**Background**

We build small drive modules for a large maker of model railway and school experiment sets. This one is a geared motor drive with a thread drum and a speed signal. It pulls a model along a table by a thread, or lets it out against its own pull, while a counter records the speed. The contract is renewed every year against rival modules, so each unit must go together quickly by hand and behave like the last.

**Goals**

- Wind in and pay out a 100 g load on the thread, and hold it with the current off.
- Thread speed with that load: at least 100 mm/s at 3 V.
- Running torque at the output: 0.07 N m, for sets that fit a wheel instead of the drum.
- Speed signal: at least one pulse for every 0.5 mm of thread. Direction is known from the customer's switch.
- Room for 1 m of thread in a single layer.
- No adjusting of gears or sensor at assembly. The motor can be exchanged with a screwdriver and with the thread left on.

**Constraints**

- 20,000 modules a year.
- Reduction from motor to drum: exactly 216:1, which the customer's counter is set for.
- Supply: 3 V from two dry cells for the motor, 5 V for the sensor.
- Thread: polyester, 0.2 mm, breaking at 10 N. The drive must survive a pull that breaks it.
- Mounting: level on a board, with two 3 mm screws 32 mm apart and washers 7 mm across. The board has a cut-out beside the gearbox, where the drum may hang up to 20 mm below the board's top.
- The output must also take model car wheels with the standard 12 mm hexagon.
- Size without loose leads: at most 100 mm by 110 mm in plan and 60 mm high, drum included.
- Mass: at most 100 g.
- Use: indoors, dry, in short runs in both directions.

## Design

**What the thread asks of the motor**

1. **Drum of 48 mm, small 3 V motor.** I take a stock brushed motor of 260 size: 10,080 rpm and 0.2 A free, 2.7 A stalled.
   - Its torque constant is (3 − 0.2 × 1.11) V / 1,056 rad/s = 2.6 mN m/A, so it stalls at 6.6 mN m.
   - Through 216:1 the drum turns at 46.7 rpm free. I count on 29% efficiency, an estimate still to be tested.
   - The load puts 0.1 × 9.81 × 0.024 = 0.0235 N m on the drum, or 0.38 mN m on the motor, which slows it by 6%.
   - The thread then runs at 151 mm × 44 rpm / 60 = 110 mm/s. A drum under about 43.5 mm would miss 100 mm/s.
   - The 0.07 N m needs 0.07 / (216 × 0.29) = 1.1 mN m, at about 0.62 A.

**Holding the load without current**

2. **A worm first, then two spur stages.** Three planetary stages of 6:1 also give 216, but they take a sun and three planets each, and only the motor's drag would hold the load. A worm does it with four gear pieces. Its lead angle is atan(0.5 / 5.5) = 5.2°, near the limit of self-locking with grease. Motor drag backs it up: even without friction in the gears, the load puts only 0.0235 / 216 = 0.11 mN m on the motor, while its free current stands for about 0.5 mN m.

3. **Teeth 1:21, 9:36 and 14:36, module 0.5.** These give exactly 216.
   - One worm wheel of 216 teeth would be 108 mm across, against 60 mm of height.
   - Worm plus a single spur pair needs a gear of about 93 teeth. It would reach nearly 24 mm below the axle, while the feet stand 11.5 mm below it.
   - The worm wheel lies under the worm and ends 1.25 mm above the board. With 24 teeth it would already cut into it.

4. **Nylon worm, acetal wheels.** The unlike pair runs with less wear than nylon on nylon. The 9-tooth pinion is shifted by +0.7 against undercut. The last pinion is the most loaded: when the thread breaks, 10 N × 24 mm = 0.24 N m gives 27 N at its teeth. With a form factor of 0.35 that is 27 / (3.5 × 0.5 × 0.35) = 44 MPa, and acetal yields near 69.

**A frame that also grips the motor**

5. **Two ABS halves, 24.4 mm over the side walls.** Washers of 7 mm on screws 32 mm apart leave 25 mm between them. In zinc the two side walls alone, about 1,320 mm² by 2 mm each, would weigh 35 g instead of 5.6 g and take the module past 100 g. ABS also takes thread-cutting screws directly.

6. **The frame screws clamp the can.** The motor has no screw holes. Each half carries half of a collar, and a seam of 0.2 mm stays open between them. Four flats stand 0.15 mm closer across than the 23.8 mm can. A separate cradle, screwed to two ears, grips the motor's tail, and three small pips in it crush under a can up to 0.3 mm too long.

7. **The gear pins locate the side plate.** Both 2 mm steel pins are pressed into the case and enter seats of 2.05 mm in the plate, so they set the gear centres. One post's spigot clocks the plate in a slot; the other three have 0.3 mm of room. Six close round fits would fight each other over moulding scatter.

**An overhung drum on a 4 mm axle**

8. **Long plain bores, no ball bearings.** The axle runs in 8.1 mm of the case and 14 mm of the plate. At 46.7 rpm its surface moves at 10 mm/s, which is slow; how the greased ABS wears is to be tested. The thread pulls 25.6 mm outside the case bore's narrowest point. At 10 N, tooth force included, the 3.2 mm clip groove sees at most about 240 N mm, or 75 MPa in bending and 100 MPa with the torque added. Cold-drawn 11SMnPb30 yields near 400 MPa, so even a threefold peak at the groove's notch stays below that.

9. **Metal hubs carry the torque.** The output gear sits on an 8 mm hexagon hub, with a set screw on a flat of the axle. The drum sits on a 12 mm hexagon hub with a cross pin, so model car wheels fit too. At 0.24 N m the pin carries 0.24 / 0.004 = 60 N at each side, against 2.82 kN rated in double shear. A nylon sleeve carries the lock nut's force past the end of the full axle diameter. The axle's free end is threaded too and has a spare groove.

**Counting at the motor, not at the drum**

10. **Two dark and two light fields on the worm.** One pulse per 0.5 mm at the drum would take over 300 pairs of stripes, each stripe 0.25 mm wide; the sensor's face is 3.2 × 2.7 mm. On the motor shaft, two pulses a turn give 432 a drum turn, or 0.35 mm each. A moulded seat holds the sensor board so that the sensor stands 0.8 mm from the marker drum. The board is pressed in between four small pips, which crush. Bedding it in putty would add kneading and hardening to each of 20,000 modules.

**Bought parts and leads**

- Motor, photo sensor, pins, screws, clip, shim, sleeve, washer, lock nut, cable tie and ribbon cables are bought.
- Two motor leads and four sensor leads end stripped. Each set is a ribbon cable, split at its ends; single leads would need five tapes a module. A nylon cable tie through two slots in the case holds the sensor's ribbon and keeps a pull off the solder joints.
- The supply needs a 1 A limit, which caps the drum near (1 − 0.2) × 2.6 × 216 × 0.29 = 130 mN m.

**Making, at 20,000 a year**

- Frame halves, cradle, marker drum and rim: injection moulded ABS, with draft on deep walls, posts and bores. The rim's grooves need side slides.
- Worm: moulded PA6. Wheels and spacer: moulded acetal, gated away from thrust faces.
- Hubs: sintered stainless steel, with cross and tapped holes drilled afterwards.
- Axle: free-cutting steel, turned, milled, cross-drilled and nickel plated.
- Sensor board: FR4, 0.8 mm, with plated holes on a 2.54 mm grid.

**Assembly**

1. Press the pins into the case. Press the soldered sensor board into its seat, tie its ribbon down and trim the tie.
2. Pin the wheel hub to the axle, grease the axle and pass it through the case. Add spacer and clip, then hub with output gear, set screw and shim.
3. Glue the marker drum to the worm, press the worm on the motor shaft and lay the motor in the case.
4. Add the greased worm wheel and compound gear, then the side plate and its four screws.
5. Push on the cradle and fit its two screws.
6. Add rim, sleeve, washer and nut. Knot and wind the thread.

For a new motor, unscrew the module from its board and remove cradle, plate and two gears. The spare comes with its leads, worm and marker drum fitted. Drum and thread stay on.

**Check against the brief**

- Ratio 216:1: met.
- 100 g at 100 mm/s: 110 mm/s calculated; to be tested on cells, which sag.
- Holding without current: to be tested, greased and warm.
- 0.07 N m: calculated at 0.62 A; to be tested.
- Pulse spacing: met, 0.35 mm. The emitter's resistor and the pulse shaper are outside the module; whether the customer's counter has them is still to be asked.
- Supply of 3 V and 5 V: open. Both voltages suit, but two dry cells alone don't hold the current to 1 A. Either the buyer provides the limiter, which I have to ask, or it must go into the module.
- 1 m of thread: met; seven turns take 1.4 mm of a 9.8 mm groove.
- Surviving the thread's break: met on paper; to be tested.
- Size: met, 89 × 100 × 52 mm. The drum hangs 14.5 mm below the board's top.
- Mass: estimated at 79 g; to be weighed.
- Mounting: met; the slots take screws 32 mm apart and the washers lie flat.
- 12 mm hexagon: met for wheels 8 to 9.5 mm thick at the centre (the drum has 8.4 mm); others need a sleeve of another length.
- No adjusting, motor exchange: met.
- Quick assembly by hand: not shown yet. Pressing in the sensor board takes 3 s and the cable tie 10 s, so 13 s for these two; putty, a copper tie and five tapes would take 40 + 20 + 60 = 120 s. The hold of pips and tie has to be tested. All other steps, the glue's hardening included, must be timed, and a first batch compared for equal speed and current.
- Short runs in both directions: heat and wear to be tested.

Weak spots that stay open:

- There is no clutch. The last teeth yield at an estimated 0.38 N m, and a stall on a stiff 3 V supply gives 6.6 × 216 × 0.29 = 413 mN m. Hence the current limit, and a warning not to force the drum by hand or block it at speed. If the buyer finds a warning too little for schools, the output needs a slip clutch.
- The frame is open to dust, and the cradle's thin tail gives if it is knocked. A dust cover and a thicker tail are to be settled with the buyer.

design.py (build123d, millimetres) builds the pieces and their assembly, and ends with product, the parts list, where each made piece names the folder of its shop programs. Its other words: bodies: what moves as one, the first standing still; joins: how the copies of a body hold; joints: a tree, each at 0 in the pose drawn; flexible: thin and springy; couples: gears, screws, belts and cables; cables: drawn only; order: each copy with the way it comes from, and how far; show: about six seconds of the product at work; stands: false if it is held, hung or bolted down; mounted: what a wall, door or bench holds; in_place: wound, tied or threaded where it sits; yearly: how many are made in a year; spec: the ratings, loads, sizes and flows of such a product; lead: screwed in along its way; drives: what moves each axis; tools: tool points with their payload; tolerances: datums, sizes and fits that matter, by piece. Part 1 of 2:

FILE: design.py
"""Worm gearbox, 216:1, with a thread drum and an optical speed sensor."""

import math

from build123d import *


# X runs along the motor, Y along the axle. Heights are counted from the axle.
AXLE_Z = 26  # the drum hangs below the feet, through a cut-out in the board that carries the module
DRAFT, DEEP_DRAFT = 0.8, 0.6
PLAY = 0.2  # of moulded fits, on the diameter
RUN_PLAY = 0.15  # of moulded bores on the axle and the ground gear pins
SEAT_PLAY = 0.05  # of the gear pins in the side plate
END_PLAY = 0.2  # at each end of a gear and of the axle's stack
LEAD_IN, ROOT_R = 0.3, 0.5

# Gearing
MODULE, PRESSURE_ANGLE, BACKLASH = 0.5, 20, 0.1
FACE, OUTPUT_FACE = 3, 3.5
TOOTH_ROUND = 0.2  # least height of the full round at the bottom of each gap
WHEEL_TEETH = 21  # one worm start
GEAR_TEETH = 36  # compound gear and output gear
# Both spur stages have deep teeth: their contact ratios stay at 1.15 and 1.3 with all play taken up.
WHEEL_PINION_TEETH, WHEEL_PINION_SHIFT, WHEEL_PINION_TIP_D, WHEEL_PINION_ROOT_D = 9, 0.7, 5.95, 3.65
COMPOUND_SHIFT, COMPOUND_TIP_D, COMPOUND_ROOT_D = -0.2, 19.05, 16.7  # its tips work only above the pinion's base circle
FIRST_CLOSING = 0.05  # the tooth force parts the gears again
PINION_TEETH, PINION_SHIFT, PINION_TIP_D, PINION_ROOT_D = 14, 0.2, 8.3, 5.85
OUTPUT_TIP_D, OUTPUT_ROOT_D = 18.9, 16.45
RATIO = WHEEL_TEETH * GEAR_TEETH / WHEEL_PINION_TEETH * GEAR_TEETH / PINION_TEETH
WORM_PITCH_D, WORM_THINNING = 5.5, 0.03  # lead angle 5.2 degrees: the load cannot turn it
WORM_LEAD = math.pi * MODULE
WHEEL_TWIST = math.degrees(FACE * MODULE / WORM_PITCH_D / (MODULE * WHEEL_TEETH / 2))  # right-handed teeth at the worm's lead angle
WORM_CENTRES = (WORM_PITCH_D + MODULE * WHEEL_TEETH) / 2
FIRST_CENTRES = MODULE * ((WHEEL_PINION_TEETH + GEAR_TEETH) / 2 + WHEEL_PINION_SHIFT + COMPOUND_SHIFT) - FIRST_CLOSING
FINAL_CENTRES = MODULE * (PINION_TEETH + GEAR_TEETH) / 2
MOTOR_Z = 3.5
COMPOUND_AT = (math.sqrt(FINAL_CENTRES**2 - MOTOR_Z**2), MOTOR_Z)
WHEEL_AT = (COMPOUND_AT[0] + math.sqrt(FIRST_CENTRES**2 - WORM_CENTRES**2), MOTOR_Z - WORM_CENTRES)
WHEEL_Y, WHEEL_L = FACE / 2, 10.4  # each gear runs from its Y toward the side plate
WHEEL_SHANK_D, WHEEL_PINION_L = 6.2, 3.8
COMPOUND_Y, PINION_L, COMPOUND_L, COMPOUND_HUB_D = -1.2, 4.4, 7.4, 4.4
OUTPUT_Y, OUTPUT_L, OUTPUT_HUB_D, OUTPUT_SOCKET = -0.7, 4.2, 11.6, 2.8  # hub and hexagon socket
WEB_D, WEB_RECESS = 14.4, 0.8
GEAR_PIN_D, WHEEL_PIN_L, COMPOUND_PIN_L = 2, 20, 16
PIN_PRESS, WORM_PRESS, OUTPUT_PRESS = 0.02, 0.05, 0.04  # interferences that centre; walls, knurl and hexagon do the holding

# Frame
WALL, INSIDE = 2, 10.2
OUTSIDE = INSIDE + WALL
CORNER_R, EDGE_R = 3, 0.4
FRONT_POST_X, LOW_POST_Z, HIGH_POST_Z = -13, -8.5, 14
POSTS = [(FRONT_POST_X, LOW_POST_Z), (29, -7.3), (24.5, HIGH_POST_Z), (FRONT_POST_X, 7.5)]
FOOT_Z, TOP_Z, REAR_X = LOW_POST_Z - CORNER_R, HIGH_POST_Z + CORNER_R, 35.5
POST_D, POST_END, POST_SOCKET_D = 5.8, -8.8, 6  # the posts meet short sockets on the side plate
SPIGOT_D, SPIGOT_L = 3.9, 1.3  # on each post
SPIGOT_PLAY, SPIGOT_ROOM = 0.1, 0.3  # across the slotted socket; along it, and in the round ones
SLOT_AT, SLOT_AIM = POSTS[0], (Vector(COMPOUND_AT) + Vector(WHEEL_AT)) / 2  # the gear pins locate the side plate; the slot points between them and clocks it
SLOT_ANGLE = math.degrees(math.atan2(SLOT_AIM.Y - SLOT_AT[1], SLOT_AIM.X - SLOT_AT[0]))
POST_CORE_D, POST_CORE_L = 3.2, 12.2
SCREW_D, SCREW_L, SCREW_HEAD = 2.9, 9.5, (5.5, 2)
PILOT_D, PILOT_L, SCREW_HOLE_D = 2.2, 8.8, 3.2
AXLE_BOSS_D, OUTER_BOSS_D, OUTER_BOSS_TAPER, PLATE_BOSS_L = 7.2, 7.8, 4, 7
CASE_BOSS_L = 4
BOSS_RELIEF = 110  # degrees of the inner axle boss left out for the compound gear
PIN_BOSS_D, PIN_CORE_D, PIN_FLOOR = 5, 2.4, 1.2
PIN_WINDOW_D, PIN_LIP = 1.6, 0.4  # the wheel's pin shows through the side plate, which traps it
PLATE_FLOOR = 1  # of the compound pin's seat in the side plate
PIN_END_GAP = 0.7  # the pins bottom in the case, and the longest that ISO 2338 allows stay clear of the plate's floors
WHEEL_PIN_Y, COMPOUND_PIN_Y = PIN_LIP + PIN_END_GAP - OUTSIDE, PLATE_FLOOR + PIN_END_GAP - OUTSIDE
LUG_X, LUG_ROOT, LUG_TIP, LUG_L, LUG_T = 15, 12, 7.6, 7, 2.4  # one on each side
LUG_SLOT, LUG_SLOT_Y = (5.2, 3.2), 15.4  # for 3 mm screws, 32 apart
LUG_SEAT, LUG_RIB_L, LUG_RIB_H = 7.2, 5.4, 3  # a head or an ISO 7089 washer of 7 lies flat between the ribs
DIMPLE_AT, DIMPLE_D, DIMPLE_DEPTH = (9, -5.5), 2, 0.5
SEAM = 0.2  # between the halves of end wall, collar and hood; it stays open, so that the frame screws clamp the motor
COLLAR_D, COLLAR_L, HOOD_L = 26.6, 2, 6
BULGE_X, BULGE_RAMP = 31.2, 2  # the collar runs on over each wall, far enough to close it round the motor's front
CLAMP_FLATS, CLAMP_SQUEEZE = 4, 0.15  # flats in the collar centre the can and hold it against torque and thrust
STOP_T, STOP_L = 1, 10  # a rib on the side plate faces the board's seat: the motor's front bears on both
EAR_Y, EAR_Z, EAR_D, EAR_L, EAR_FLARE = 15.2, 1.5, 3.8, 4, 15
EAR_SCREW_D, EAR_SCREW_L, EAR_SCREW_HEAD = 1.7, 6, (3.2, 1.4)
EAR_PILOT_D, EAR_HOLE_D = 1.35, 1.9
CRADLE_X, CRADLE_TOP, CRADLE_MOUTH = REAR_X + COLLAR_L, 8.7, 22.6
CRADLE_BACK, CRADLE_NOTCH_D = 1.2, 17
FLANGE_T, FLANGE_TOP_ANGLE, FLANGE_LOW_ANGLE = 2, 20, 60  # its edges run from the screw's eye into the shell
CRADLE_PRESS, CRADLE_LAND = 0.1, 3  # a straight land at its back grips the motor's tail
PIPS, PIP_D, PIP_H, PIP_R = 3, 0.9, 0.3, 10.2  # on the cradle's back; a motor up to 0.3 too long crushes them

# Motor, 260 size
MOTOR_X, MOTOR_D, MOTOR_L = 32, 23.8, 26.9
MOTOR_SEAT_D, MOTOR_SEAT_R = MOTOR_D + PLAY, 1
CAN_T, CAN_EDGE_R = 0.5, 1.1
MOTOR_BOSS_D, MOTOR_BOSS_H, MOTOR_BUSH_L = 6.2, 1.6, 1.6
MOTOR_SHAFT_D, MOTOR_SHAFT_L, MOTOR_SHAFT_OUT = 2, 38, 8.6
KNURL_D, KNURL_L, KNURL_RIDGES = 2.05, 4, 12  # its ridges rise to 2.15 and cut into the worm, and are drawn lower
COVER_T, COVER_SPIGOT, COVER_WALL = 1.5, 4, 1.2
MAGNET_BORE, MAGNET_L, MAGNET_ARC = 16.6, 13, 130
STACK_D, STACK_L, STACK_Z, STACK_HUB_D, POLE_W, SHOE_T, SLOT_W = 15.8, 10, -10, 4.6, 2.4, 1.1, 1.8
COIL_R, COIL_L, COIL_T = 2.6, 3.2, 1.7
COMMUTATOR_D, COMMUTATOR_L, COMMUTATOR_GAP = 4.4, 5.5, 0.3
BRUSH_T, BRUSH_W, BRUSH_Z = 0.2, 2, -23
TAG_R, TAG_W, TAG_T, TAG_OUT, TAG_HOLE_D = 6.2, 2.4, 0.4, 4, 1.2

# Worm and marker drum, counted from the motor's front
WORM_FROM, WORM_HUB_L, WORM_HUB_D, WORM_L = 2.1, 3.3, 4.2, 12.4  # hub
WORM_SEAT_L, WORM_VENT_D = MOTOR_SHAFT_OUT - WORM_FROM, 1.2  # the shaft's end stops on the step between them
WORM_FLAT, GLUE_PLAY = 0.3, 0.1  # the marker drum slips on the hub up to the thread, is keyed by the flat and glued
MARKER_D, MARKER_FROM, MARKER_L, MARKER_WALL, MARKER_HUB_D = 13, 0.6, 4.8, 1.2, 6.6
MARKER_FIELDS, MARKER_FIELD_DEPTH = 2, 0.2  # the code that the sensor counts: these fields are painted matt black, the lands stay white

# Axle and what it carries
AXLE_D, AXLE_L, AXLE_Y = 4, 100, -38
THREAD_D, THREAD_PITCH, THREAD_L = 3, 0.5, 7
THREAD_RUN_OUT, AXLE_CHAMFER = 1.1, 0.4
CROSS_HOLE_D, CROSS_MOUTH_D, HUB_PIN_Y, HUB_PIN_L = 2, 2.6, 34.6, 10  # the pin ends 1 below both flats of its hub
FLAT_DEPTH, FLAT_L = 0.4, 3.4  # the set screw stands between its shoulders
DRUM_ANGLE = 0
GEAR_HUB_AF, GEAR_HUB_L, GEAR_HUB_Y = 8, 7.8, OUTPUT_Y - OUTPUT_SOCKET
HUB_BORE = AXLE_D + 0.03
SET_SCREW_D, SET_SCREW_L, SET_SCREW_Y = 3, 3, 1.6  # four threads in the hub's wall, tip on the flat; its nylon locking patch isn't drawn
CLIP_D, CLIP_T, CLIP_MOUTH, CLIP_Y = 7, 0.6, 2.8, GEAR_HUB_Y + GEAR_HUB_L  # DIN 6799: the shoulder that the gear hub stops on
GROOVE_D, GROOVE_W, SPARE_GROOVE_Y = 3.2, 0.7, -22.9
GROOVES = [SPARE_GROOVE_Y, CLIP_Y + CLIP_T / 2]
SHIM_D, SHIM_T = 8, 0.5
SHIM_SEAT = 0.4  # the shim lies this deep in the output gear
SHIM_Y = OUTPUT_Y - OUTPUT_L + SHIM_SEAT - SHIM_T
SPACER_D, SPACER_L, SPACER_Y = 6.8, 3, CLIP_Y + CLIP_T
WHEEL_HUB_AF, WHEEL_HUB_L, WHEEL_HUB_Y = 12, 7, 32.6  # the 12 mm hexagon of model car wheels
WHEEL_HUB_BOSS_D, WHEEL_HUB_BOSS_H, WHEEL_HUB_BOSS_TAPER = 8, 1, 10
RIM_Y, RIM_W, DRUM_D, RIM_WALL = 23.5, 24.5, 48, 1.5
LIP_D, LIP_W = 52, 1.4
RIM_RIB_D, RIM_RIB_W, RIM_RIB_PITCH = 49.8, 1.2, 11
RIM_ANGLE, RIM_SEAM_D = -30, 0.3  # the mould's seam crosses the outer channels; the thread's groove is smooth
ANCHOR_D, ANCHOR_ANGLE = 1.2, 60  # the hole for the thread's end
DISH_Y, DISH_FLAT_D, DISH_RISE = WHEEL_HUB_Y + WHEEL_HUB_L, 18, 3.5
SOCKET_D, SOCKET_L, RIM_BOSS_D = 16.4, 4.6, 8
SPOKES, SPOKE_T, SPOKE_H = 6, 1, 2.6
SLEEVE_D, SLEEVE_BORE, SLEEVE_L, SLEEVE_Y = 8, 4.3, 8, RIM_Y + RIM_W
WASHER_D, WASHER_BORE, WASHER_T, NUT_AF, NUT_H = 7, 3.2, 0.5, 5.5, 2.4
NUT_COLLAR_D, NUT_COLLAR_H = 5.2, 1.6  # holds the lock nut's nylon ring

# Thread
LINE_D, LINE_TURNS, KNOT_D = 0.2, 6, 1.8  # its end is knotted inside the rim; the turns are drawn as one band
LINE_FLOOR, LINE_COLOUR = LINE_D - AXLE_Z, "#1c1c1e plastic"
LINE_TAIL = [((-17, 29, LINE_FLOOR), (-3, -2, 0)), ((-24, 18, LINE_FLOOR), (0, -1, 0)), ((-21, -7, LINE_FLOOR), (1, -3, 0)), ((-8, -50, LINE_FLOOR), (1, -4, 0))]

# Speed sensor
BOARD_W, BOARD_T, BOARD_X, BOARD_Y = 10, 0.8, 26, 9.6  # on the ledge of its seat the sensor stands 0.8 from the marker drum
BOARD_PLAY, BOARD_LEDGE, JOINT_ROOM = 0.15, 0.5, 1.5  # a pocket behind the board takes the solder joints
BOARD_PIPS, BOARD_PIP_D, BOARD_PIP_H, BOARD_PRESS = 4, 0.8, 0.5, 0.15  # pips in the seat's walls hold the board, which crushes them
GRID, GRID_HOLES, BOARD_HOLE_D = 2.54, 4, 0.9
SENSOR_SIZE, SENSOR_LEG_D, SENSOR_LEG_OUT = (3.2, 2.7, 1.5), 0.5, 1  # its flat legs are bent to the grid and drawn as round pins
SENSOR_ANGLE = 90  # the emitter stands over the two lower pads
TIE_AT, TIE_W, TIE_T, TIE_HEAD = (17, 12), 2.5, 1, (5, 4.5, 3)  # it draws the sensor's ribbon onto a saddle level with the board's seat

# Leads: two ribbon cables, drawn lead by lead. A station is a point, the way onward and the way across the ribbon.
WIRE_D, CORE_D = 1.2, 0.6
RIBBON_W = 4 * WIRE_D  # the sensor's
STRAIGHT_L, MOTOR_STRAIGHT_L = 13, 14
STRAIGHTS = [((TIE_AT[0], BOARD_Y - BOARD_T - WIRE_D / 2, 10.5), (0, 0, 1), (1, 0, 0)), ((27, 29, 53), (12, 5, 0), (0, -1, 2)), ((69, 23, 14), (4, -8, -12), (1, 0, 0)), ((77, -7, -8), (-4, -15, 2), (1, 0, 0))]
ARCH = [((21, 21, 42), (3, 6, 11), (1, 0, 0)), ((54, 32, 38), (8, -3, -12), (1, 0, 1)), ((77, 4, -6), (1, -8, -4), (1, 0, 0))]
SENSOR_ENDS = [((66, -47, 2), (-1, -10, 3)), ((62, -58, 5), (-3, -9, 3)), ((59, -58, 5), (-2, -9, 3)), ((39, -59, 5), (-7, -4, 1))]
SENSOR_FAN = [((67, -37, 0), (-1, -5, 2)), ((68, -41, -3), (-1, -5, 1)), ((65, -41, 1), (-2, -5, 2)), ((61, -36, 2), (-3, -4, 2))]
SENSOR_COLOURS = ["#26282e plastic", "#d8355a plastic", "#3aa6dc plastic", "white plastic"]
MOTOR_STRAIGHT = ((67, -4, 5), (15, -2, 1), (0, 1, 1))
MOTOR_LEADS = [[((97, -4, 6), (7, 3, 0)), ((116, 13, 3), (6, 8, -1)), ((136, 50, -2), (2, 8, -1))], [((103, -1, 4), (7, 2, -1)), ((124, 8, 0), (7, 4, -1)), ((153, 30, -5), (7, 5, -1))]]
MOTOR_COLOURS = ["#2342b8 plastic", "#dc3545 plastic"]
SENSOR_STRIP, MOTOR_STRIP = 4, 14

BASE = (Align.CENTER, Align.CENTER, Align.MIN)
TOP = (Align.CENTER, Align.CENTER, Align.MAX)


def side(y):
    """The plane at that Y. Its own x and y are X and Z, and it faces the side plate."""
    return Plane.XZ.offset(-y)


def across(x):
    """The plane at that X. Its own x and y are Y and Z, and it faces the motor's rear."""
    return Plane.YZ.offset(x)


def polar(r, angle):
    return r * math.cos(angle), r * math.sin(angle)


def hexagon(flats, rotation=0):
    return RegularPolygon(flats / 2, 6, major_radius=False, rotation=rotation)


def bore(start, way, d, depth, mouth=LEAD_IN, draft=0):
    """A hole with a lead-in chamfer, to be subtracted; with draft, d is its size at the far end."""
    wide = d / 2 + (depth - mouth) * math.tan(math.radians(draft))
    with BuildPart(mode=Mode.PRIVATE) as hole:
        with BuildSketch(Plane.XZ):
            Polygon((0, 0), (wide + mouth, 0), (wide, mouth), (d / 2, depth), (0, depth), align=None)
        revolve(axis=Axis.Z)
    return Plane(start, z_dir=way) * hole.part


def roots(part, centre, d):
    """The round edge of that size and centre, where a boss or a recess meets a face."""
    return [e for e in part.edges().filter_by(GeomType.CIRCLE) if abs(2 * e.radius - d) < 0.01 and (e.arc_center - Vector(centre)).length < 0.01]


def teeth(count, shift=0, tip_d=None, root_d=None):
    """The outline of an involute gear with round-bottomed gaps, and a tooth on +x."""
    alpha, pitch = math.radians(PRESSURE_ANGLE), MODULE * count / 2
    base = pitch * math.cos(alpha)
    root = root_d / 2 if root_d else pitch + MODULE * (shift - 1.25)
    tip = tip_d / 2 if tip_d else pitch + MODULE * (shift + 1)
    thickness = MODULE * (math.pi / 2 + 2 * shift * math.tan(alpha)) - BACKLASH / 2

    def half(r):
        angle = math.acos(min(base / r, 1))
        return thickness / 2 / pitch + math.tan(alpha) - alpha - math.tan(angle) + angle

    low, step = max(base, root + TOOTH_ROUND), 2 * math.pi / count
    flank = [low + (tip - low) * share for share in (0, 0.1, 0.3, 0.6, 1)]
    with BuildSketch(mode=Mode.PRIVATE) as outline:
        with BuildLine():
            for middle in (k * step for k in range(count)):
                for hand in (-1, 1):
                    Spline(*(polar(r, middle + hand * half(r)) for r in flank))
                ThreePointArc(*(polar(tip, middle + hand * half(tip)) for hand in (-1, 0, 1)))
                ThreePointArc(polar(low, middle + half(low)), polar(root, middle + step / 2), polar(low, middle + step - half(low)))
        make_face()
    return outline.sketch


def lug_slot(hand, depth):
    with BuildPart(mode=Mode.PRIVATE) as slot:
        with BuildSketch(Plane.XY.offset(FOOT_Z + LUG_T)):
            with Locations((LUG_X, hand * LUG_SLOT_Y)):
                SlotOverall(*LUG_SLOT, rotation=90)
        extrude(amount=-depth)
    return slot.part


def frame_wall(hand):
    """A side wall with its slotted foot lug: hand is 1 on the drum's side and -1 on the other."""
    with BuildPart(mode=Mode.PRIVATE) as wall:
        with BuildSketch(side(hand * INSIDE)):
            Polygon(POSTS[0], (REAR_X, LOW_POST_Z), (REAR_X, HIGH_POST_Z), POSTS[2], POSTS[3], align=None)
            offset(amount=CORNER_R)
        extrude(amount=-hand * WALL, taper=DRAFT)
        fillet(wall.edges().group_by(Axis.Y)[-1 if hand > 0 else 0], EDGE_R)
        split(bisect_by=across(REAR_X), keep=Keep.BOTTOM)
        root, tip = hand * (OUTSIDE - EDGE_R), hand * (OUTSIDE + LUG_L)
        with BuildSketch(Plane.XY.offset(FOOT_Z - 1)):
            Polygon(*[(LUG_X + hand * w / 2, y) for w, y in ((-LUG_ROOT, root), (LUG_ROOT, root), (LUG_TIP, tip), (-LUG_TIP, tip))], align=None)
        plan = extrude(amount=LUG_T + LUG_RIB_H + 1, dir=(0, 0, 1), mode=Mode.PRIVATE)
        slope = math.tan(math.radians(DRAFT))
        sole = [(root, FOOT_Z + WALL * slope), (tip, FOOT_Z + (WALL + LUG_L) * slope)]
        with BuildSketch(across(LUG_X)):
            Polygon(*sole, (tip, FOOT_Z + LUG_T - LUG_L * slope), (root, FOOT_Z + LUG_T), align=None)
        foot = extrude(amount=LUG_ROOT, both=True, mode=Mode.PRIVATE)
        with BuildSketch(across(LUG_X)):
            Polygon((root, FOOT_Z + LUG_T / 2), (hand * (OUTSIDE + LUG_RIB_L), FOOT_Z + LUG_T / 2), (hand * (OUTSIDE + LUG_RIB_L), FOOT_Z + LUG_T - LUG_L * slope), (root, FOOT_Z + LUG_T + LUG_RIB_H), align=None)
        ramp = extrude(amount=LUG_ROOT, both=True, mode=Mode.PRIVATE)
        with BuildSketch(Plane.XY.offset(FOOT_Z - 1)):
            mouth = LUG_SEAT + 2 * LUG_L * slope
            Polygon(*[(LUG_X + hand * w / 2, y) for w, y in ((-LUG_SEAT, root), (LUG_SEAT, root), (mouth, tip), (-mouth, tip))], align=None)
        between = extrude(amount=LUG_T + LUG_RIB_H + 2, dir=(0, 0, 1), mode=Mode.PRIVATE)
        add(plan & foot)
        add((plan & ramp) - between)
        add(lug_slot(hand, LUG_T), mode=Mode.SUBTRACT)
    return wall.part


def motor_seat():
    with BuildPart(mode=Mode.PRIVATE) as seat:
        with BuildSketch(across(MOTOR_X)):
            with Locations((0, MOTOR_Z)):
                Circle(MOTOR_SEAT_D / 2)
        extrude(amount=REAR_X + HOOD_L - MOTOR_X)
        fillet(seat.edges().group_by(Axis.X)[0], MOTOR_SEAT_R)
        with BuildSketch(across(REAR_X - WALL)):
            with Locations((0, MOTOR_Z)):
                with PolarLocations((MOTOR_D - CLAMP_SQUEEZE) / 2, CLAMP_FLATS, start_angle=180 / CLAMP_FLATS):
                    Rectangle(WALL, MOTOR_D / 2, align=(Align.MIN, Align.CENTER))
        extrude(amount=WALL + COLLAR_L, mode=Mode.SUBTRACT)
    return seat.part


def frame_half(hand):
    """A side wall with its screw ear and its half of the end wall, the collar and the hood."""
    own = Keep.BOTTOM if hand > 0 else Keep.TOP
    with BuildPart(mode=Mode.PRIVATE) as bulge:
        with BuildSketch(Plane.XY.offset(MOTOR_Z)):
            Polygon((BULGE_X, 0), (REAR_X, 0), (REAR_X, COLLAR_D / 2), (BULGE_X + BULGE_RAMP, COLLAR_D / 2), (BULGE_X, OUTSIDE - PLAY / 2), align=None)
        revolve(axis=Axis((0, 0, MOTOR_Z), (1, 0, 0)))
        split(bisect_by=side(hand * (INSIDE + WALL / 2)), keep=own)
    with BuildPart(mode=Mode.PRIVATE) as half:
        add(frame_wall(hand))
        add(bulge.part)
        with BuildSketch(side(hand * INSIDE)):  # end wall
            with Locations((REAR_X, (FOOT_Z + TOP_Z) / 2)):
                Rectangle(2 * WALL, TOP_Z - FOOT_Z)
        extrude(amount=hand * INSIDE, taper=DEEP_DRAFT)
        split(bisect_by=across(REAR_X), keep=Keep.BOTTOM)
        with BuildSketch(across(REAR_X)):  # collar, which runs on as a hood above the cradle
            with Locations((0, MOTOR_Z)):
                Circle(COLLAR_D / 2)
        extrude(amount=HOOD_L, taper=DRAFT)
        with BuildSketch(side(0)):
            Polygon((CRADLE_X, FOOT_Z), (REAR_X + HOOD_L, FOOT_Z), (REAR_X + HOOD_L, CRADLE_TOP + 1.5 * PLAY), (CRADLE_X, CRADLE_TOP + PLAY), align=None)
        extrude(amount=COLLAR_D, both=True, mode=Mode.SUBTRACT)
        split(bisect_by=side(hand * SEAM / 2), keep=own)

        root, tip = hand * (INSIDE + WALL / 2), hand * (EAR_Y + EAR_D / 2)  # the ear spreads into the wall
        flare = (EAR_Y - abs(root)) * math.tan(math.radians(EAR_FLARE))
        with BuildSketch(across(CRADLE_X)):
            with Locations((hand * EAR_Y, EAR_Z)):
                Circle(EAR_D / 2)
            Polygon(*[(y, EAR_Z + hand * z) for y, z in ((root, -EAR_D / 2 - flare), (hand * EAR_Y, -EAR_D / 2), (hand * EAR_Y, EAR_D / 2), (root, EAR_D / 2 + flare))], align=None)
        ear = extrude(amount=EAR_L + flare, dir=(-1, 0, 0), mode=Mode.PRIVATE)
        with BuildSketch(Plane.XY.offset(EAR_Z)):
            Polygon((CRADLE_X, root), (CRADLE_X, tip), (CRADLE_X - EAR_L, tip), (CRADLE_X - EAR_L - flare, root), align=None)
        add(ear & extrude(amount=EAR_D, both=True, mode=Mode.PRIVATE))
        add(bore((CRADLE_X, hand * EAR_Y, EAR_Z), (-1, 0, 0), EAR_PILOT_D, EAR_L + flare, PLAY), mode=Mode.SUBTRACT)
    return half.part


def make_gear_case():
    with BuildPart() as case:
        add(frame_half(1))
        with BuildSketch(side(INSIDE)):  # screw posts
            with Locations(*POSTS):
                Circle(POST_D / 2)
        extrude(amount=INSIDE - POST_END, taper=DEEP_DRAFT)
        with BuildSketch(side(POST_END)):
            with Locations(*POSTS):
                Circle(SPIGOT_D / 2)
        extrude(amount=SPIGOT_L)
        chamfer([edge for x, z in POSTS for edge in roots(case, (x, POST_END - SPIGOT_L, z), SPIGOT_D)], PLAY)
        for at, d, y in (((0, 0), AXLE_BOSS_D, SPACER_Y + SPACER_L), (COMPOUND_AT, PIN_BOSS_D, COMPOUND_Y), (WHEEL_AT, PIN_BOSS_D, WHEEL_Y)):
            with BuildSketch(side(INSIDE)):
                with Locations(at):
                    Circle(d / 2)
            extrude(amount=INSIDE - y - END_PLAY, taper=DRAFT)
            fillet(roots(case, (at[0], INSIDE, at[1]), d), ROOT_R)
        with BuildSketch(side(OUTSIDE)):
            Circle(OUTER_BOSS_D / 2)
        extrude(amount=-CASE_BOSS_L, taper=OUTER_BOSS_TAPER)
        fillet(roots(case, (0, OUTSIDE, 0), OUTER_BOSS_D), ROOT_R)
        with Locations(side(INSIDE)):
            with Locations(DIMPLE_AT):
                Hole(DIMPLE_D / 2, DIMPLE_DEPTH)

        face, seat = BOARD_Y - BOARD_T, BOARD_W + BOARD_PLAY  # the sensor board's seat
        with Locations(side(face) * Pos(BOARD_X, MOTOR_Z)):
            Box(2 * (MOTOR_X - BOARD_X), 2 * (MOTOR_X - BOARD_X), INSIDE - face, align=TOP)
            Box(seat, seat, BOARD_T, align=TOP, mode=Mode.SUBTRACT)
            Box(BOARD_W - 2 * BOARD_LEDGE, BOARD_W - 2 * BOARD_LEDGE, BOARD_T + JOINT_ROOM, align=TOP, mode=Mode.SUBTRACT)
        with BuildSketch(side(face)):
            with Locations((BOARD_X, MOTOR_Z)):
                Rectangle(seat + 2 * PLAY, seat + 2 * PLAY)
        extrude(amount=-PLAY, taper=45, mode=Mode.SUBTRACT)
        with BuildSketch(side(BOARD_Y)):  # pips that grip the board
            with Locations((BOARD_X, MOTOR_Z)):
                with PolarLocations((BOARD_W - BOARD_PRESS + BOARD_PIP_D) / 2, BOARD_PIPS):
                    Circle(BOARD_PIP_D / 2)
        extrude(amount=BOARD_PIP_H, taper=10)
        with Locations(side(face) * Pos(*TIE_AT)):  # saddle for the sensor's ribbon, between two slots for its tie
            Box(RIBBON_W, TIE_W, INSIDE - face, align=TOP)
            with GridLocations(RIBBON_W + PLAY / 2 + TIE_T, 1, 2, 1):
                Box(TIE_T + 1.5 * PLAY, TIE_W + 1.5 * PLAY, OUTSIDE - face + PLAY, align=TOP, mode=Mode.SUBTRACT)
        add(motor_seat(), mode=Mode.SUBTRACT)

        for x, z in POSTS:
            add(bore((x, POST_END - SPIGOT_L, z), (0, 1, 0), PILOT_D, PILOT_L, PLAY, DEEP_DRAFT), mode=Mode.SUBTRACT)
            with BuildSketch(side(OUTSIDE)):
                with Locations((x, z)):
                    Circle(POST_CORE_D / 2)
            extrude(amount=POST_CORE_L, taper=DRAFT, mode=Mode.SUBTRACT)
        for (x, z), mouth, floor in ((COMPOUND_AT, COMPOUND_Y, COMPOUND_PIN_Y + COMPOUND_PIN_L), (WHEEL_AT, WHEEL_Y, WHEEL_PIN_Y + WHEEL_PIN_L)):
            add(bore((x, mouth + END_PLAY, z), (0, 1, 0), GEAR_PIN_D - PIN_PRESS, floor - mouth - END_PLAY), mode=Mode.SUBTRACT)
            with BuildSketch(side(OUTSIDE)):  # cored from outside
                with Locations((x, z)):
                    Circle(PIN_CORE_D / 2)
            extrude(amount=OUTSIDE - floor - PIN_FLOOR, taper=DRAFT, mode=Mode.SUBTRACT)
        for end in (OUTSIDE + CASE_BOSS_L, SPACER_Y + SPACER_L + END_PLAY):
            add(bore((0, end, 0), (0, INSIDE - end, 0), AXLE_D + RUN_PLAY, abs(INSIDE - end), draft=DEEP_DRAFT), mode=Mode.SUBTRACT)
    return case.part


def make_side_plate():
    with BuildPart() as plate:
        add(frame_half(-1))
        with Locations((MOTOR_X, -INSIDE, MOTOR_Z)):
            Box(STOP_T, INSIDE - BOARD_Y + BOARD_T, STOP_L, align=(Align.MAX, Align.MIN, Align.CENTER))
        add(motor_seat(), mode=Mode.SUBTRACT)
        with BuildSketch(side(-INSIDE)):  # sockets for the posts' spigots
            with Locations(*POSTS):
                Circle(POST_SOCKET_D / 2)
        extrude(amount=-(INSIDE + POST_END), taper=DRAFT)
        for x, z in POSTS[1:]:
            add(bore((x, POST_END, z), (0, -1, 0), SPIGOT_D + SPIGOT_ROOM, INSIDE + POST_END, PLAY / 2), mode=Mode.SUBTRACT)
        with BuildSketch(side(POST_END)):
            with Locations(SLOT_AT):
                SlotOverall(SPIGOT_D + SPIGOT_ROOM, SPIGOT_D + SPIGOT_PLAY, rotation=SLOT_ANGLE)
        extrude(amount=INSIDE + POST_END, mode=Mode.SUBTRACT)
        chamfer(plate.edges(Select.LAST).group_by(Axis.Y)[-1], PLAY / 2)
        with BuildSketch(side(-OUTSIDE)):
            Circle(OUTER_BOSS_D / 2)
        extrude(amount=PLATE_BOSS_L, taper=OUTER_BOSS_TAPER)
        fillet(roots(plate, (0, -OUTSIDE, 0), OUTER_BOSS_D), ROOT_R)
        thrust = SHIM_Y - END_PLAY
        with BuildSketch(side(-INSIDE)):
            Circle(AXLE_BOSS_D / 2)
            toward, spread = math.atan2(COMPOUND_AT[1], COMPOUND_AT[0]), math.radians(BOSS_RELIEF / 2)
            Polygon((0, 0), polar(2 * AXLE_BOSS_D, toward - spread), polar(2 * AXLE_BOSS_D, toward + spread), align=None, mode=Mode.SUBTRACT)
        extrude(amount=-(INSIDE + thrust), taper=DRAFT)
        for (x, z), y, floor in ((COMPOUND_AT, COMPOUND_Y - COMPOUND_L, PLATE_FLOOR - OUTSIDE), (WHEEL_AT, WHEEL_Y - WHEEL_L, PIN_LIP - OUTSIDE)):
            with BuildSketch(side(-INSIDE)):
                with Locations((x, z)):
                    Circle(COMPOUND_HUB_D / 2)
            extrude(amount=-(INSIDE + y - END_PLAY), taper=DRAFT)
            fillet(roots(plate, (x, -INSIDE, z), COMPOUND_HUB_D), ROOT_R)
            add(bore((x, y - END_PLAY, z), (0, -1, 0), GEAR_PIN_D + SEAT_PLAY, y - END_PLAY - floor), mode=Mode.SUBTRACT)
        for end in (thrust, -OUTSIDE - PLATE_BOSS_L):
            add(bore((0, end, 0), (0, -INSIDE - end, 0), AXLE_D + RUN_PLAY, abs(INSIDE + end), draft=DEEP_DRAFT), mode=Mode.SUBTRACT)
        with Locations(side(-OUTSIDE)):
            with Locations(*POSTS):
                Hole(SCREW_HOLE_D / 2, WALL)
            with Locations(WHEEL_AT):
                Hole(PIN_WINDOW_D / 2, WALL)
    return plate.part


def cradle_room(top):
    """The room for the motor in the cradle, open upward to that height."""
    length = MOTOR_X + MOTOR_L + PIP_H - CRADLE_X
    flare = length * math.tan(math.radians(DRAFT))
    with BuildPart(mode=Mode.PRIVATE) as room:
        with BuildSketch(across(CRADLE_X)):
            with Locations((0, MOTOR_Z)):
                Circle(MOTOR_SEAT_D / 2 + flare)
        extrude(amount=length - CRADLE_LAND, taper=DRAFT)
        add(bore((CRADLE_X + length - CRADLE_LAND, 0, MOTOR_Z), (1, 0, 0), MOTOR_D - CRADLE_PRESS, CRADLE_LAND, PLAY))
        with BuildSketch(across(CRADLE_X)):
            with Locations((0, MOTOR_Z)):
                Rectangle(CRADLE_MOUTH - PLAY + 2 * flare, top - MOTOR_Z, align=(Align.CENTER, Align.MIN))
        extrude(amount=length, taper=DRAFT)
    return room.part


def make_motor_cradle():
    back = MOTOR_X + MOTOR_L + PIP_H
    low, high = (Vector(EAR_Y, EAR_Z) + polar(EAR_D / 2, math.radians(angle)) for angle in (-FLANGE_LOW_ANGLE, FLANGE_TOP_ANGLE))
    edge = [(INSIDE, low.Y - (low.X - INSIDE) / math.tan(math.radians(FLANGE_LOW_ANGLE))), (low.X, low.Y), (high.X, high.Y),
            (high.X - (CRADLE_TOP - high.Y) * math.tan(math.radians(FLANGE_TOP_ANGLE)), CRADLE_TOP)]
    with BuildPart() as cradle:
        with BuildSketch(across(CRADLE_X)):
            with Locations((0, MOTOR_Z)):
                Circle(COLLAR_D / 2 + PLAY / 2)
                Rectangle(COLLAR_D + PLAY, COLLAR_D, align=(Align.CENTER, Align.MIN))
            with Locations((0, CRADLE_TOP)):
                Rectangle(2 * COLLAR_D, 2 * COLLAR_D, align=(Align.CENTER, Align.MIN), mode=Mode.SUBTRACT)
        extrude(amount=back + CRADLE_BACK - CRADLE_X, taper=DRAFT)
        fillet(cradle.edges().group_by(Axis.X)[-1], EDGE_R)
        with BuildSketch(across(CRADLE_X)):  # screw flanges
            with Locations((-EAR_Y, EAR_Z), (EAR_Y, EAR_Z)):
                Circle(EAR_D / 2)
            Polygon(*edge, *[(-y, z) for y, z in reversed(edge)], align=None)
        extrude(amount=FLANGE_T, taper=DRAFT)
        add(cradle_room(TOP_Z), mode=Mode.SUBTRACT)
        with BuildSketch(across(back)):  # way for the rear bearing and the tags
            with Locations((0, MOTOR_Z)):
                Circle(CRADLE_NOTCH_D / 2)
                Rectangle(CRADLE_NOTCH_D, COLLAR_D, align=(Align.CENTER, Align.MIN))
        extrude(amount=CRADLE_BACK, taper=-DRAFT, mode=Mode.SUBTRACT)
        with BuildSketch(across(back)):
            with Locations((0, MOTOR_Z)):
                with PolarLocations(PIP_R, PIPS, start_angle=180, angular_range=180, endpoint=True):
                    Circle(PIP_D / 2)
        extrude(amount=-PIP_H, taper=45)
        with Locations(across(CRADLE_X + FLANGE_T)):
            with Locations((-EAR_Y, EAR_Z), (EAR_Y, EAR_Z)):
                Hole(EAR_HOLE_D / 2, FLANGE_T)
    return cradle.part


def make_worm():
    root, tip = WORM_PITCH_D / 2 - 1.25 * MODULE, WORM_PITCH_D / 2 + MODULE

    def gap(r):
        return (WORM_LEAD / 2 + WORM_THINNING) / 2 + (r - WORM_PITCH_D / 2) * math.tan(math.radians(PRESSURE_ANGLE))

    with BuildPart(mode=Mode.PRIVATE) as turn:
        with BuildSketch(Plane.XZ):
            Polygon((root, -gap(root)), (tip + 0.1, -gap(tip + 0.1)), (tip + 0.1, gap(tip + 0.1)), (root, gap(root)), align=None)
        with BuildLine():
            Helix(WORM_LEAD, WORM_LEAD, WORM_PITCH_D / 2)
        sweep(is_frenet=True)
    with BuildPart() as worm:
        with Locations((0, 0, WORM_HUB_L)):
            Cylinder(tip, WORM_L - WORM_HUB_L, align=BASE, rotation=(0, 0, 45))
        chamfer(worm.edges().filter_by(GeomType.CIRCLE), 2 * LEAD_IN)
        for k in range(int(WORM_HUB_L / WORM_LEAD) - 1, int(WORM_L / WORM_LEAD) + 2):
            with Locations((0, 0, k * WORM_LEAD)):
                add(turn.part, mode=Mode.SUBTRACT)
        Cylinder(WORM_HUB_D / 2, WORM_HUB_L, align=BASE)
        chamfer(worm.edges().group_by(Axis.Z)[0], LEAD_IN)
        with Locations((WORM_HUB_D / 2 - WORM_FLAT, 0, 0)):
            Box(WORM_HUB_D, WORM_HUB_D, WORM_HUB_L, align=(Align.MIN, Align.CENTER, Align.MIN), mode=Mode.SUBTRACT)
        add(bore((0, 0, 0), (0, 0, 1), MOTOR_SHAFT_D - WORM_PRESS, WORM_SEAT_L, PLAY), mode=Mode.SUBTRACT)
        with BuildSketch(Plane.XY.offset(WORM_SEAT_L)):
            Circle(WORM_VENT_D / 2)
        extrude(amount=WORM_L - WORM_SEAT_L, taper=DEEP_DRAFT, mode=Mode.SUBTRACT)
    return worm.part


def make_marker_drum():
    hub_from = WORM_FROM + LEAD_IN - MARKER_FROM
    with BuildPart() as drum:
        with BuildSketch():
            Circle(MARKER_D / 2)
            spread = math.pi / MARKER_FIELDS / 2
            with PolarLocations(0, MARKER_FIELDS):
                Polygon((0, 0), polar(MARKER_D, -spread), polar(MARKER_D, spread), align=None, mode=Mode.SUBTRACT)
            Circle(MARKER_D / 2 - MARKER_FIELD_DEPTH)
        extrude(amount=MARKER_L, taper=DRAFT)
        with BuildSketch():
            Circle(MARKER_D / 2 - MARKER_WALL)
        extrude(amount=MARKER_L - MARKER_WALL, taper=DRAFT, mode=Mode.SUBTRACT)
        with BuildSketch(Plane.XY.offset(MARKER_L - MARKER_WALL)):
            Circle(MARKER_HUB_D / 2)
        extrude(amount=hub_from + MARKER_WALL - MARKER_L, taper=DRAFT)
        fillet(drum.edges().filter_by(GeomType.CIRCLE).group_by(Axis.Z)[-2], ROOT_R)
        add(bore((0, 0, MARKER_L), (0, 0, -1), WORM_HUB_D + GLUE_PLAY, MARKER_L), mode=Mode.SUBTRACT)
        with BuildSketch(Plane.XY.offset(hub_from)):  # the bore's flat
            Circle(WORM_HUB_D / 2 + LEAD_IN)
            split(bisect_by=across((WORM_HUB_D + GLUE_PLAY) / 2 - WORM_FLAT), keep=Keep.TOP)
        extrude(amount=MARKER_L - LEAD_IN - hub_from)
    return drum.part


def make_worm_wheel():
    with BuildPart() as wheel:
        outline = teeth(WHEEL_TEETH)
        loft([Rot(0, 0, -WHEEL_TWIST / 2) * outline, Pos(0, 0, FACE) * Rot(0, 0, WHEEL_TWIST / 2) * outline], ruled=True)
        Cylinder(WHEEL_SHANK_D / 2, WHEEL_L - WHEEL_PINION_L, align=BASE)
        extrude(teeth(WHEEL_PINION_TEETH, WHEEL_PINION_SHIFT, WHEEL_PINION_TIP_D, WHEEL_PINION_ROOT_D), WHEEL_L)
        add(bore((0, 0, 0), (0, 0, 1), GEAR_PIN_D + RUN_PLAY, WHEEL_L), mode=Mode.SUBTRACT)
    return wheel.part


def make_compound_gear():
    with BuildPart() as gear:
        extrude(Plane.XY.offset(PINION_L) * teeth(GEAR_TEETH, COMPOUND_SHIFT, COMPOUND_TIP_D, COMPOUND_ROOT_D), FACE)
        for z in (PINION_L, PINION_L + FACE - WEB_RECESS):
            with Locations((0, 0, z)):
                Cylinder(WEB_D / 2, WEB_RECESS, align=BASE, mode=Mode.SUBTRACT)
        extrude(teeth(PINION_TEETH, PINION_SHIFT, PINION_TIP_D, PINION_ROOT_D), PINION_L + WEB_RECESS)
        Cylinder(COMPOUND_HUB_D / 2, COMPOUND_L, align=BASE)
        web = [(0, 0, PINION_L + z) for z in (WEB_RECESS, FACE - WEB_RECESS)]
        fillet(roots(gear, web[0], WEB_D) + roots(gear, web[1], WEB_D) + roots(gear, web[1], COMPOUND_HUB_D), ROOT_R)
        add(bore((0, 0, 0), (0, 0, 1), GEAR_PIN_D + RUN_PLAY, COMPOUND_L), mode=Mode.SUBTRACT)
    return gear.part


def make_output_gear():
    with BuildPart() as gear:
        extrude(Plane.XY.offset(OUTPUT_L - OUTPUT_FACE) * teeth(GEAR_TEETH, -PINION_SHIFT, OUTPUT_TIP_D, OUTPUT_ROOT_D), OUTPUT_FACE)
        for z in (OUTPUT_L - OUTPUT_FACE, OUTPUT_L - WEB_RECESS):
            with Locations((0, 0, z)):
                Cylinder(WEB_D / 2, WEB_RECESS, align=BASE, mode=Mode.SUBTRACT)
        Cylinder(OUTPUT_HUB_D / 2, OUTPUT_L - OUTPUT_FACE + WEB_RECESS, align=BASE)
        with Locations((0, 0, OUTPUT_L)):
            Cylinder(OUTPUT_HUB_D / 2, WEB_RECESS, align=TOP)
        web = [(0, 0, OUTPUT_L - z) for z in (WEB_RECESS, OUTPUT_FACE - WEB_RECESS)]
        fillet([edge for centre in web for d in (WEB_D, OUTPUT_HUB_D) for edge in roots(gear, centre, d)], ROOT_R)
        with BuildSketch():
            hexagon(GEAR_HUB_AF - OUTPUT_PRESS)
        extrude(amount=OUTPUT_SOCKET, mode=Mode.SUBTRACT)
        with BuildSketch():
            hexagon(GEAR_HUB_AF - OUTPUT_PRESS + 2 * LEAD_IN)
        extrude(amount=LEAD_IN, taper=45, mode=Mode.SUBTRACT)
        with Locations((0, 0, OUTPUT_L)):
            CounterBoreHole((AXLE_D + PLAY) / 2, (SHIM_D + 2 * PLAY) / 2, SHIM_SEAT, OUTPUT_L)
    return gear.part


def make_spacer():
    with BuildPart() as spacer:
        Cylinder(SPACER_D / 2, SPACER_L, align=BASE)
        add(bore((0, 0, 0), (0, 0, 1), AXLE_D + PLAY, SPACER_L), mode=Mode.SUBTRACT)
    return spacer.part


def make_axle():
    """Along z from the free end. The flat faces +y, the cross hole runs along x."""
    end = [(0, 0), (THREAD_D / 2 - AXLE_CHAMFER, 0), (THREAD_D / 2, AXLE_CHAMFER), (THREAD_D / 2, THREAD_L), (AXLE_D / 2 - LEAD_IN, THREAD_L), (AXLE_D / 2, THREAD_L + LEAD_IN)]
    with BuildPart() as axle:
        with BuildSketch(Plane.XZ):
            Polygon(*end, *[(r, AXLE_L - z) for r, z in reversed(end)], align=None)
        revolve(axis=Axis.Z)
        with BuildSketch(Plane.XZ):
            with Locations(*[(GROOVE_D / 2, y - AXLE_Y) for y in GROOVES]):
                Rectangle(AXLE_D, GROOVE_W, align=(Align.MIN, Align.CENTER))
        revolve(axis=Axis.Z, mode=Mode.SUBTRACT)
        with Locations(Plane((AXLE_D / 2, 0, HUB_PIN_Y - AXLE_Y), z_dir=(1, 0, 0))):
            CounterSinkHole(CROSS_HOLE_D / 2, CROSS_MOUTH_D / 2, counter_sink_angle=90)
        with Locations((0, AXLE_D - FLAT_DEPTH, SET_SCREW_Y - AXLE_Y)):
            Box(AXLE_D, AXLE_D, FLAT_L, mode=Mode.SUBTRACT)
    return axle.part


def gear_hub_blank(hole):
    with BuildPart(mode=Mode.PRIVATE) as hub:
        with BuildSketch():
            hexagon(GEAR_HUB_AF)
        extrude(amount=GEAR_HUB_L)
        for z, way in ((0, 1), (GEAR_HUB_L, -1)):
            add(bore((0, 0, z), (0, 0, way), hole, GEAR_HUB_L / 2), mode=Mode.SUBTRACT)
    return hub.part


def make_gear_hub():
    with BuildPart() as hub:
        add(gear_hub_blank(HUB_BORE))
        with Locations(Plane((0, 0, SET_SCREW_Y - GEAR_HUB_Y), z_dir=(0, 1, 0))):
            Cylinder(SET_SCREW_D / 2, GEAR_HUB_AF, align=BASE, mode=Mode.SUBTRACT)
    return hub.part


def wheel_hub_blank(hole):
    face = (WHEEL_HUB_AF + PLAY) / 2
    end = [(0, 0), (face, 0), (face + LEAD_IN, LEAD_IN), (WHEEL_HUB_AF, LEAD_IN)]  # the corners' bevel ends in a flat, for the punch
    with BuildPart(mode=Mode.PRIVATE) as hub:
        with BuildSketch():
            hexagon(WHEEL_HUB_AF, 30)
        extrude(amount=WHEEL_HUB_L)
        with BuildSketch(Plane.XZ):
            Polygon(*end, *[(r, WHEEL_HUB_L - z) for r, z in reversed(end)], align=None)
        revolve(axis=Axis.Z, mode=Mode.INTERSECT)
        with BuildSketch():
            Circle(WHEEL_HUB_BOSS_D / 2)
        extrude(amount=-WHEEL_HUB_BOSS_H, taper=WHEEL_HUB_BOSS_TAPER)
        add(bore((0, 0, -WHEEL_HUB_BOSS_H), (0, 0, 1), hole, WHEEL_HUB_L + WHEEL_HUB_BOSS_H), mode=Mode.SUBTRACT)
    return hub.part


def make_wheel_hub():
    with BuildPart() as hub:
        add(wheel_hub_blank(HUB_BORE))
        with Locations(Plane((WHEEL_HUB_AF / 2, 0, HUB_PIN_Y - WHEEL_HUB_Y), z_dir=(1, 0, 0))):
            CounterSinkHole(CROSS_HOLE_D / 2, CROSS_MOUTH_D / 2, counter_sink_angle=90)
    return hub.part

def rim_blank():
    """The rim as moulded, along z from the lip that faces the gearbox."""
    run, inner, slope = DRUM_D / 2, DRUM_D / 2 - RIM_WALL, math.tan(math.radians(DRAFT))
    dish, flank = DISH_Y - RIM_Y, 0.1
    edge = dish + DISH_RISE
    rib = (RIM_W - RIM_RIB_PITCH) / 2
    tread = [(LIP_D / 2, 0), (LIP_D / 2, LIP_W - flank), (run, LIP_W + flank), (run, rib - RIM_RIB_W / 2), (RIM_RIB_D / 2, rib - RIM_RIB_W / 2 + flank), (RIM_RIB_D / 2, rib + RIM_RIB_W / 2 - flank), (run, rib + RIM_RIB_W / 2)]
    with BuildPart(mode=Mode.PRIVATE) as rim:
        with BuildSketch(Plane.XZ) as section:
            Polygon(*tread, *[(r, RIM_W - z) for r, z in reversed(tread)], (inner, RIM_W), (inner - (RIM_W - edge) * slope, edge + RIM_WALL),
                    (DISH_FLAT_D / 2, dish + RIM_WALL), (RIM_BOSS_D / 2 + (RIM_W - dish) * slope, dish + RIM_WALL), (RIM_BOSS_D / 2, RIM_W), (0, RIM_W),
                    (0, dish - SOCKET_L), (SOCKET_D / 2, dish - SOCKET_L), (SOCKET_D / 2 + SOCKET_L * slope, dish), (DISH_FLAT_D / 2, dish), (inner - edge * slope, edge), (inner, 0), align=None)
            fillet([v for v in section.vertices() if v.X > run + flank and abs(v.Y - RIM_W / 2) < RIM_W / 2 - flank], EDGE_R)
        revolve(axis=Axis.Z)
        with BuildSketch(Plane.XZ):
            Polygon((SOCKET_D / 2 - EDGE_R, dish - SPOKE_H), (inner + EDGE_R, edge - SPOKE_H), (inner + EDGE_R, edge + EDGE_R), (DISH_FLAT_D / 2, dish + EDGE_R), (SOCKET_D / 2 - EDGE_R, dish + EDGE_R), align=None)
        spoke = extrude(amount=SPOKE_T / 2, both=True, mode=Mode.PRIVATE)
        with PolarLocations(0, SPOKES):
            add(spoke)
        with Locations(*[(0, hand * run, z) for hand in (-1, 1) for z in (LIP_W / 2, RIM_W - rib)]):
            Cylinder(RIM_SEAM_D / 2, rib - LIP_W / 2, align=BASE)
        with BuildSketch(Plane.XY.offset(dish)):
            hexagon(WHEEL_HUB_AF + PLAY)
        extrude(amount=-SOCKET_L, taper=-DRAFT, mode=Mode.SUBTRACT)
        with BuildSketch(Plane.XY.offset(dish - SOCKET_L)):
            hexagon(WHEEL_HUB_AF + 2 * PLAY + 2 * LEAD_IN)
        extrude(amount=2 * LEAD_IN, taper=45, mode=Mode.SUBTRACT)
        add(bore((0, 0, dish), (0, 0, 1), AXLE_D + PLAY, RIM_WALL), mode=Mode.SUBTRACT)
        add(bore((0, 0, RIM_W), (0, 0, -1), AXLE_D + PLAY, RIM_W - dish - RIM_WALL, PLAY / 2, DEEP_DRAFT), mode=Mode.SUBTRACT)
    return rim.part


def anchor():
    """On the running surface at the thread's hole, facing outward."""
    outward = (*polar(1, math.radians(ANCHOR_ANGLE)), 0)
    return Plane(Vector(outward) * DRUM_D / 2 + Vector(0, 0, RIM_W / 2), z_dir=outward)


def make_rim():
    with BuildPart() as rim:
        add(rim_blank())
        with Locations(anchor()):
            Hole(ANCHOR_D / 2, 2 * RIM_WALL)
    return rim.part


def make_sensor_board():
    with BuildPart() as board:
        Box(BOARD_W, BOARD_W, BOARD_T, align=BASE)
        with GridLocations(GRID, GRID, GRID_HOLES, GRID_HOLES):
            Hole(BOARD_HOLE_D / 2)
    return board.part


# Bought parts

def make_photo_sensor():
    with BuildPart() as sensor:
        Box(*SENSOR_SIZE, align=BASE)
        with Locations((0, 0, SENSOR_SIZE[2])):
            with GridLocations(SENSOR_SIZE[0] / 2, 1, 2, 1):
                Box(1.1, 1.8, 0.1, align=TOP, mode=Mode.SUBTRACT)
        with Locations((0, 0, -BOARD_T - SENSOR_LEG_OUT)):
            with GridLocations(GRID, GRID, 2, 2):
                Cylinder(SENSOR_LEG_D / 2, SENSOR_LEG_OUT + BOARD_T + 2 * PLAY, align=BASE)
    return sensor.part


def make_lead_tie():
    """Closed round ribbon, saddle and wall, with its head toward the side plate."""
    wide, deep = RIBBON_W + PLAY / 2, OUTSIDE - BOARD_Y + BOARD_T + WIRE_D
    with BuildPart() as tie:
        Box(wide + 2 * TIE_T, TIE_W, deep + 2 * TIE_T)
        with Locations((0, 0, deep / 2)):
            Box(*TIE_HEAD, align=BASE)
        Box(wide, 2 * TIE_W, deep, mode=Mode.SUBTRACT)
    return tie.part


def make_thread():
    """The turns on the drum and the knotted end, in the rim's coordinates."""
    inward = RIM_WALL + KNOT_D / 2
    with BuildPart() as thread:
        with Locations((0, 0, (RIM_W - ANCHOR_D) / 2)):
            add(ring(DRUM_D + 2 * LINE_D, DRUM_D, LINE_TURNS * LINE_D))
        with Locations(anchor().offset(LINE_D / 2)):
            Cylinder(LINE_D / 2, inward, align=TOP)
        with Locations(anchor().offset(-inward)):
            Sphere(KNOT_D / 2)
    return thread.part


def make_motor_can():
    """The motor's parts lie along z, with the can's front at z = 0 and the tags on x."""
    with BuildPart() as can:
        Cylinder(MOTOR_D / 2, MOTOR_L - COVER_T, align=TOP)
        fillet(can.edges().group_by(Axis.Z)[-1], CAN_EDGE_R)
        offset(amount=-CAN_T, openings=can.faces().sort_by(Axis.Z)[0])
        Cylinder(MOTOR_BOSS_D / 2, MOTOR_BOSS_H, align=BASE)
        Cylinder(MOTOR_BOSS_D / 2 - CAN_T, 2 * MOTOR_BOSS_H, mode=Mode.SUBTRACT)
    return can.part


def make_motor_cover():
    with BuildPart() as cover:
        Cylinder(MOTOR_D / 2, COVER_T, align=BASE)
        fillet(cover.edges().group_by(Axis.Z)[0], LEAD_IN)
        with BuildSketch(Plane.XY.offset(COVER_T)):
            Circle(MOTOR_D / 2 - CAN_T)
            Circle(MOTOR_D / 2 - CAN_T - COVER_WALL, mode=Mode.SUBTRACT)
        extrude(amount=COVER_SPIGOT)
        Cylinder(MOTOR_BOSS_D / 2, MOTOR_BOSS_H, align=TOP)
        Hole(MOTOR_BOSS_D / 2 - CAN_T)
        with GridLocations(2 * TAG_R, 1, 2, 1):
            Box(TAG_T, TAG_W, 2 * COVER_T, mode=Mode.SUBTRACT)
    return cover.part


def make_motor_bush():
    with BuildPart() as bush:
        Cylinder(MOTOR_BOSS_D / 2 - CAN_T, MOTOR_BUSH_L, align=BASE)
        Hole(MOTOR_SHAFT_D / 2 + 0.02)
    return bush.part


def make_motor_magnet():
    with BuildPart() as magnet:
        with BuildSketch(Plane.XZ):
            with Locations((MAGNET_BORE / 2, STACK_Z)):
                Rectangle((MOTOR_D - MAGNET_BORE) / 2 - CAN_T, MAGNET_L, align=(Align.MIN, Align.CENTER))
        revolve(axis=Axis.Z, revolution_arc=MAGNET_ARC)
    return magnet.part


def make_motor_brush():
    """A solder tag with the leaf that bears on the commutator."""
    with BuildPart() as brush:
        with Locations((TAG_R, 0, -MOTOR_L - TAG_OUT)):
            Box(TAG_T, TAG_W, MOTOR_L + TAG_OUT + BRUSH_Z + BRUSH_W / 2, align=BASE)
        with Locations((TAG_R, 0, -MOTOR_L - TAG_OUT + TAG_W / 2)):
            Cylinder(TAG_HOLE_D / 2, 2 * TAG_T, rotation=(0, 90, 0), mode=Mode.SUBTRACT)
        with BuildSketch(Plane.XY.offset(BRUSH_Z)):
            with Locations((TAG_R + TAG_T / 2, COMMUTATOR_D / 2)):
                Rectangle(TAG_R + COMMUTATOR_D / 2, BRUSH_T, align=(Align.MAX, Align.MIN))
                Rectangle(TAG_T, COMMUTATOR_D / 2, align=Align.MAX)
        extrude(amount=BRUSH_W / 2, both=True)
    return brush.part


def make_motor_rotor():
    """Shaft and three-pole stack of laminations."""
    with BuildPart() as rotor:
        with BuildSketch(Plane.XY.offset(STACK_Z)):
            Circle(STACK_D / 2)
            Circle(STACK_D / 2 - SHOE_T, mode=Mode.SUBTRACT)
            with PolarLocations(STACK_D / 2, 3, start_angle=60):
                Rectangle(4 * SHOE_T, SLOT_W, mode=Mode.SUBTRACT)
            with PolarLocations(0, 3):
                Rectangle((STACK_D - SHOE_T) / 2, POLE_W, align=(Align.MIN, Align.CENTER))
            Circle(STACK_HUB_D / 2)
        extrude(amount=STACK_L / 2, both=True)
        with Locations((0, 0, MOTOR_SHAFT_OUT)):
            Cylinder(MOTOR_SHAFT_D / 2, MOTOR_SHAFT_L, align=TOP)
        chamfer(rotor.edges().group_by(Axis.Z)[-1], PLAY)
        with BuildSketch(Plane.XY.offset(MOTOR_SHAFT_OUT - 1)):
            Polygon(*[polar((MOTOR_SHAFT_D - 0.1 if k % 2 else KNURL_D) / 2, k * math.pi / KNURL_RIDGES) for k in range(2 * KNURL_RIDGES)], align=None)
        extrude(amount=-KNURL_L)
        with Locations((0, 0, -PLAY / 2)):  # thrust sleeve and washer
            Cylinder(STACK_HUB_D / 2 - CAN_T, -STACK_Z, align=TOP)
    return rotor.part


def make_motor_coil():
    with BuildPart() as coil:
        with BuildSketch(across(COIL_R)):
            with Locations((0, STACK_Z)):
                RectangleRounded(POLE_W + 2 * COIL_T, STACK_L + 2 * COIL_T, COIL_T)
                Rectangle(POLE_W, STACK_L, mode=Mode.SUBTRACT)
        extrude(amount=COIL_L)
    return coil.part


def make_motor_commutator():
    with BuildPart() as commutator:
        Cylinder(COMMUTATOR_D / 2, COMMUTATOR_L, align=BASE)
        with PolarLocations(COMMUTATOR_D / 2, 3):
            Box(2 * COMMUTATOR_GAP, COMMUTATOR_GAP, COMMUTATOR_L, align=BASE, mode=Mode.SUBTRACT)
        with Locations((0, 0, COMMUTATOR_L)):
            with PolarLocations(0, 3, start_angle=60):  # lugs for the coil ends
                Box(COMMUTATOR_D, 1, TAG_T, align=(Align.MIN, Align.CENTER, Align.MAX))
        Hole(MOTOR_SHAFT_D / 2)
    return commutator.part


def tapping_screw(d, length, head):
    head_d, head_h = head
    with BuildPart() as screw:
        Cylinder(head_d / 2, head_h, align=BASE)
        fillet(screw.edges().group_by(Axis.Z)[-1], 0.7 * head_h)
        with BuildSketch(Plane.XZ):
            Polygon((0, 0), (0, -length), (0.1 * d, -length), (d / 2, 0.8 * d - length), (d / 2, 0), align=None)
        revolve(axis=Axis.Z)
        for turn in (0, 90):  # cross recess
            with BuildSketch(Plane.XZ.rotated((0, 0, turn))):
                Polygon((-0.3 * head_d, head_h), (-0.08 * head_d, 0.3 * head_h), (0.08 * head_d, 0.3 * head_h), (0.3 * head_d, head_h), align=None)
            extrude(amount=0.06 * head_d, both=True, mode=Mode.SUBTRACT)
    return screw.part


def make_frame_screw():
    return tapping_screw(SCREW_D, SCREW_L, SCREW_HEAD)


def make_cradle_screw():
    return tapping_screw(EAR_SCREW_D, EAR_SCREW_L, EAR_SCREW_HEAD)


def dowel_pin(length):
    with BuildPart() as pin:
        Cylinder(GEAR_PIN_D / 2, length, align=BASE)
        chamfer(pin.edges().filter_by(GeomType.CIRCLE), 0.2)
    return pin.part


def make_wheel_pin():
    return dowel_pin(WHEEL_PIN_L)


def make_compound_pin():
    return dowel_pin(COMPOUND_PIN_L)


def make_set_screw():
    with BuildPart() as screw:
        Cylinder(SET_SCREW_D / 2, SET_SCREW_L, align=TOP)
        chamfer(screw.edges().group_by(Axis.Z)[0], 0.35)
        with BuildSketch():
            hexagon(SET_SCREW_D / 2)
        extrude(amount=-1.2, mode=Mode.SUBTRACT)
    return screw.part


def make_spring_pin():
    with BuildPart() as pin:
        Cylinder(CROSS_HOLE_D / 2, HUB_PIN_L)
        chamfer(pin.edges().filter_by(GeomType.CIRCLE), 0.2)
        Hole(CROSS_HOLE_D / 2 - 0.4)
        with Locations((0, -CROSS_HOLE_D / 2, 0)):
            Box(0.24, CROSS_HOLE_D, HUB_PIN_L, mode=Mode.SUBTRACT)
    return pin.part


def ring(d, hole, length):
    with BuildPart() as part:
        Cylinder(d / 2, length, align=BASE)
        Hole(hole / 2)
    return part.part


def make_shim():
    return ring(SHIM_D, AXLE_D + 0.06, SHIM_T)


def make_axle_clip():
    with BuildPart() as clip:
        add(ring(CLIP_D, GROOVE_D, CLIP_T))
        Box(CLIP_D, CLIP_MOUTH, CLIP_T, align=(Align.MIN, Align.CENTER, Align.MIN), mode=Mode.SUBTRACT)
    return clip.part


def make_sleeve():
    return ring(SLEEVE_D, SLEEVE_BORE, SLEEVE_L)


def make_washer():
    return ring(WASHER_D, WASHER_BORE, WASHER_T)
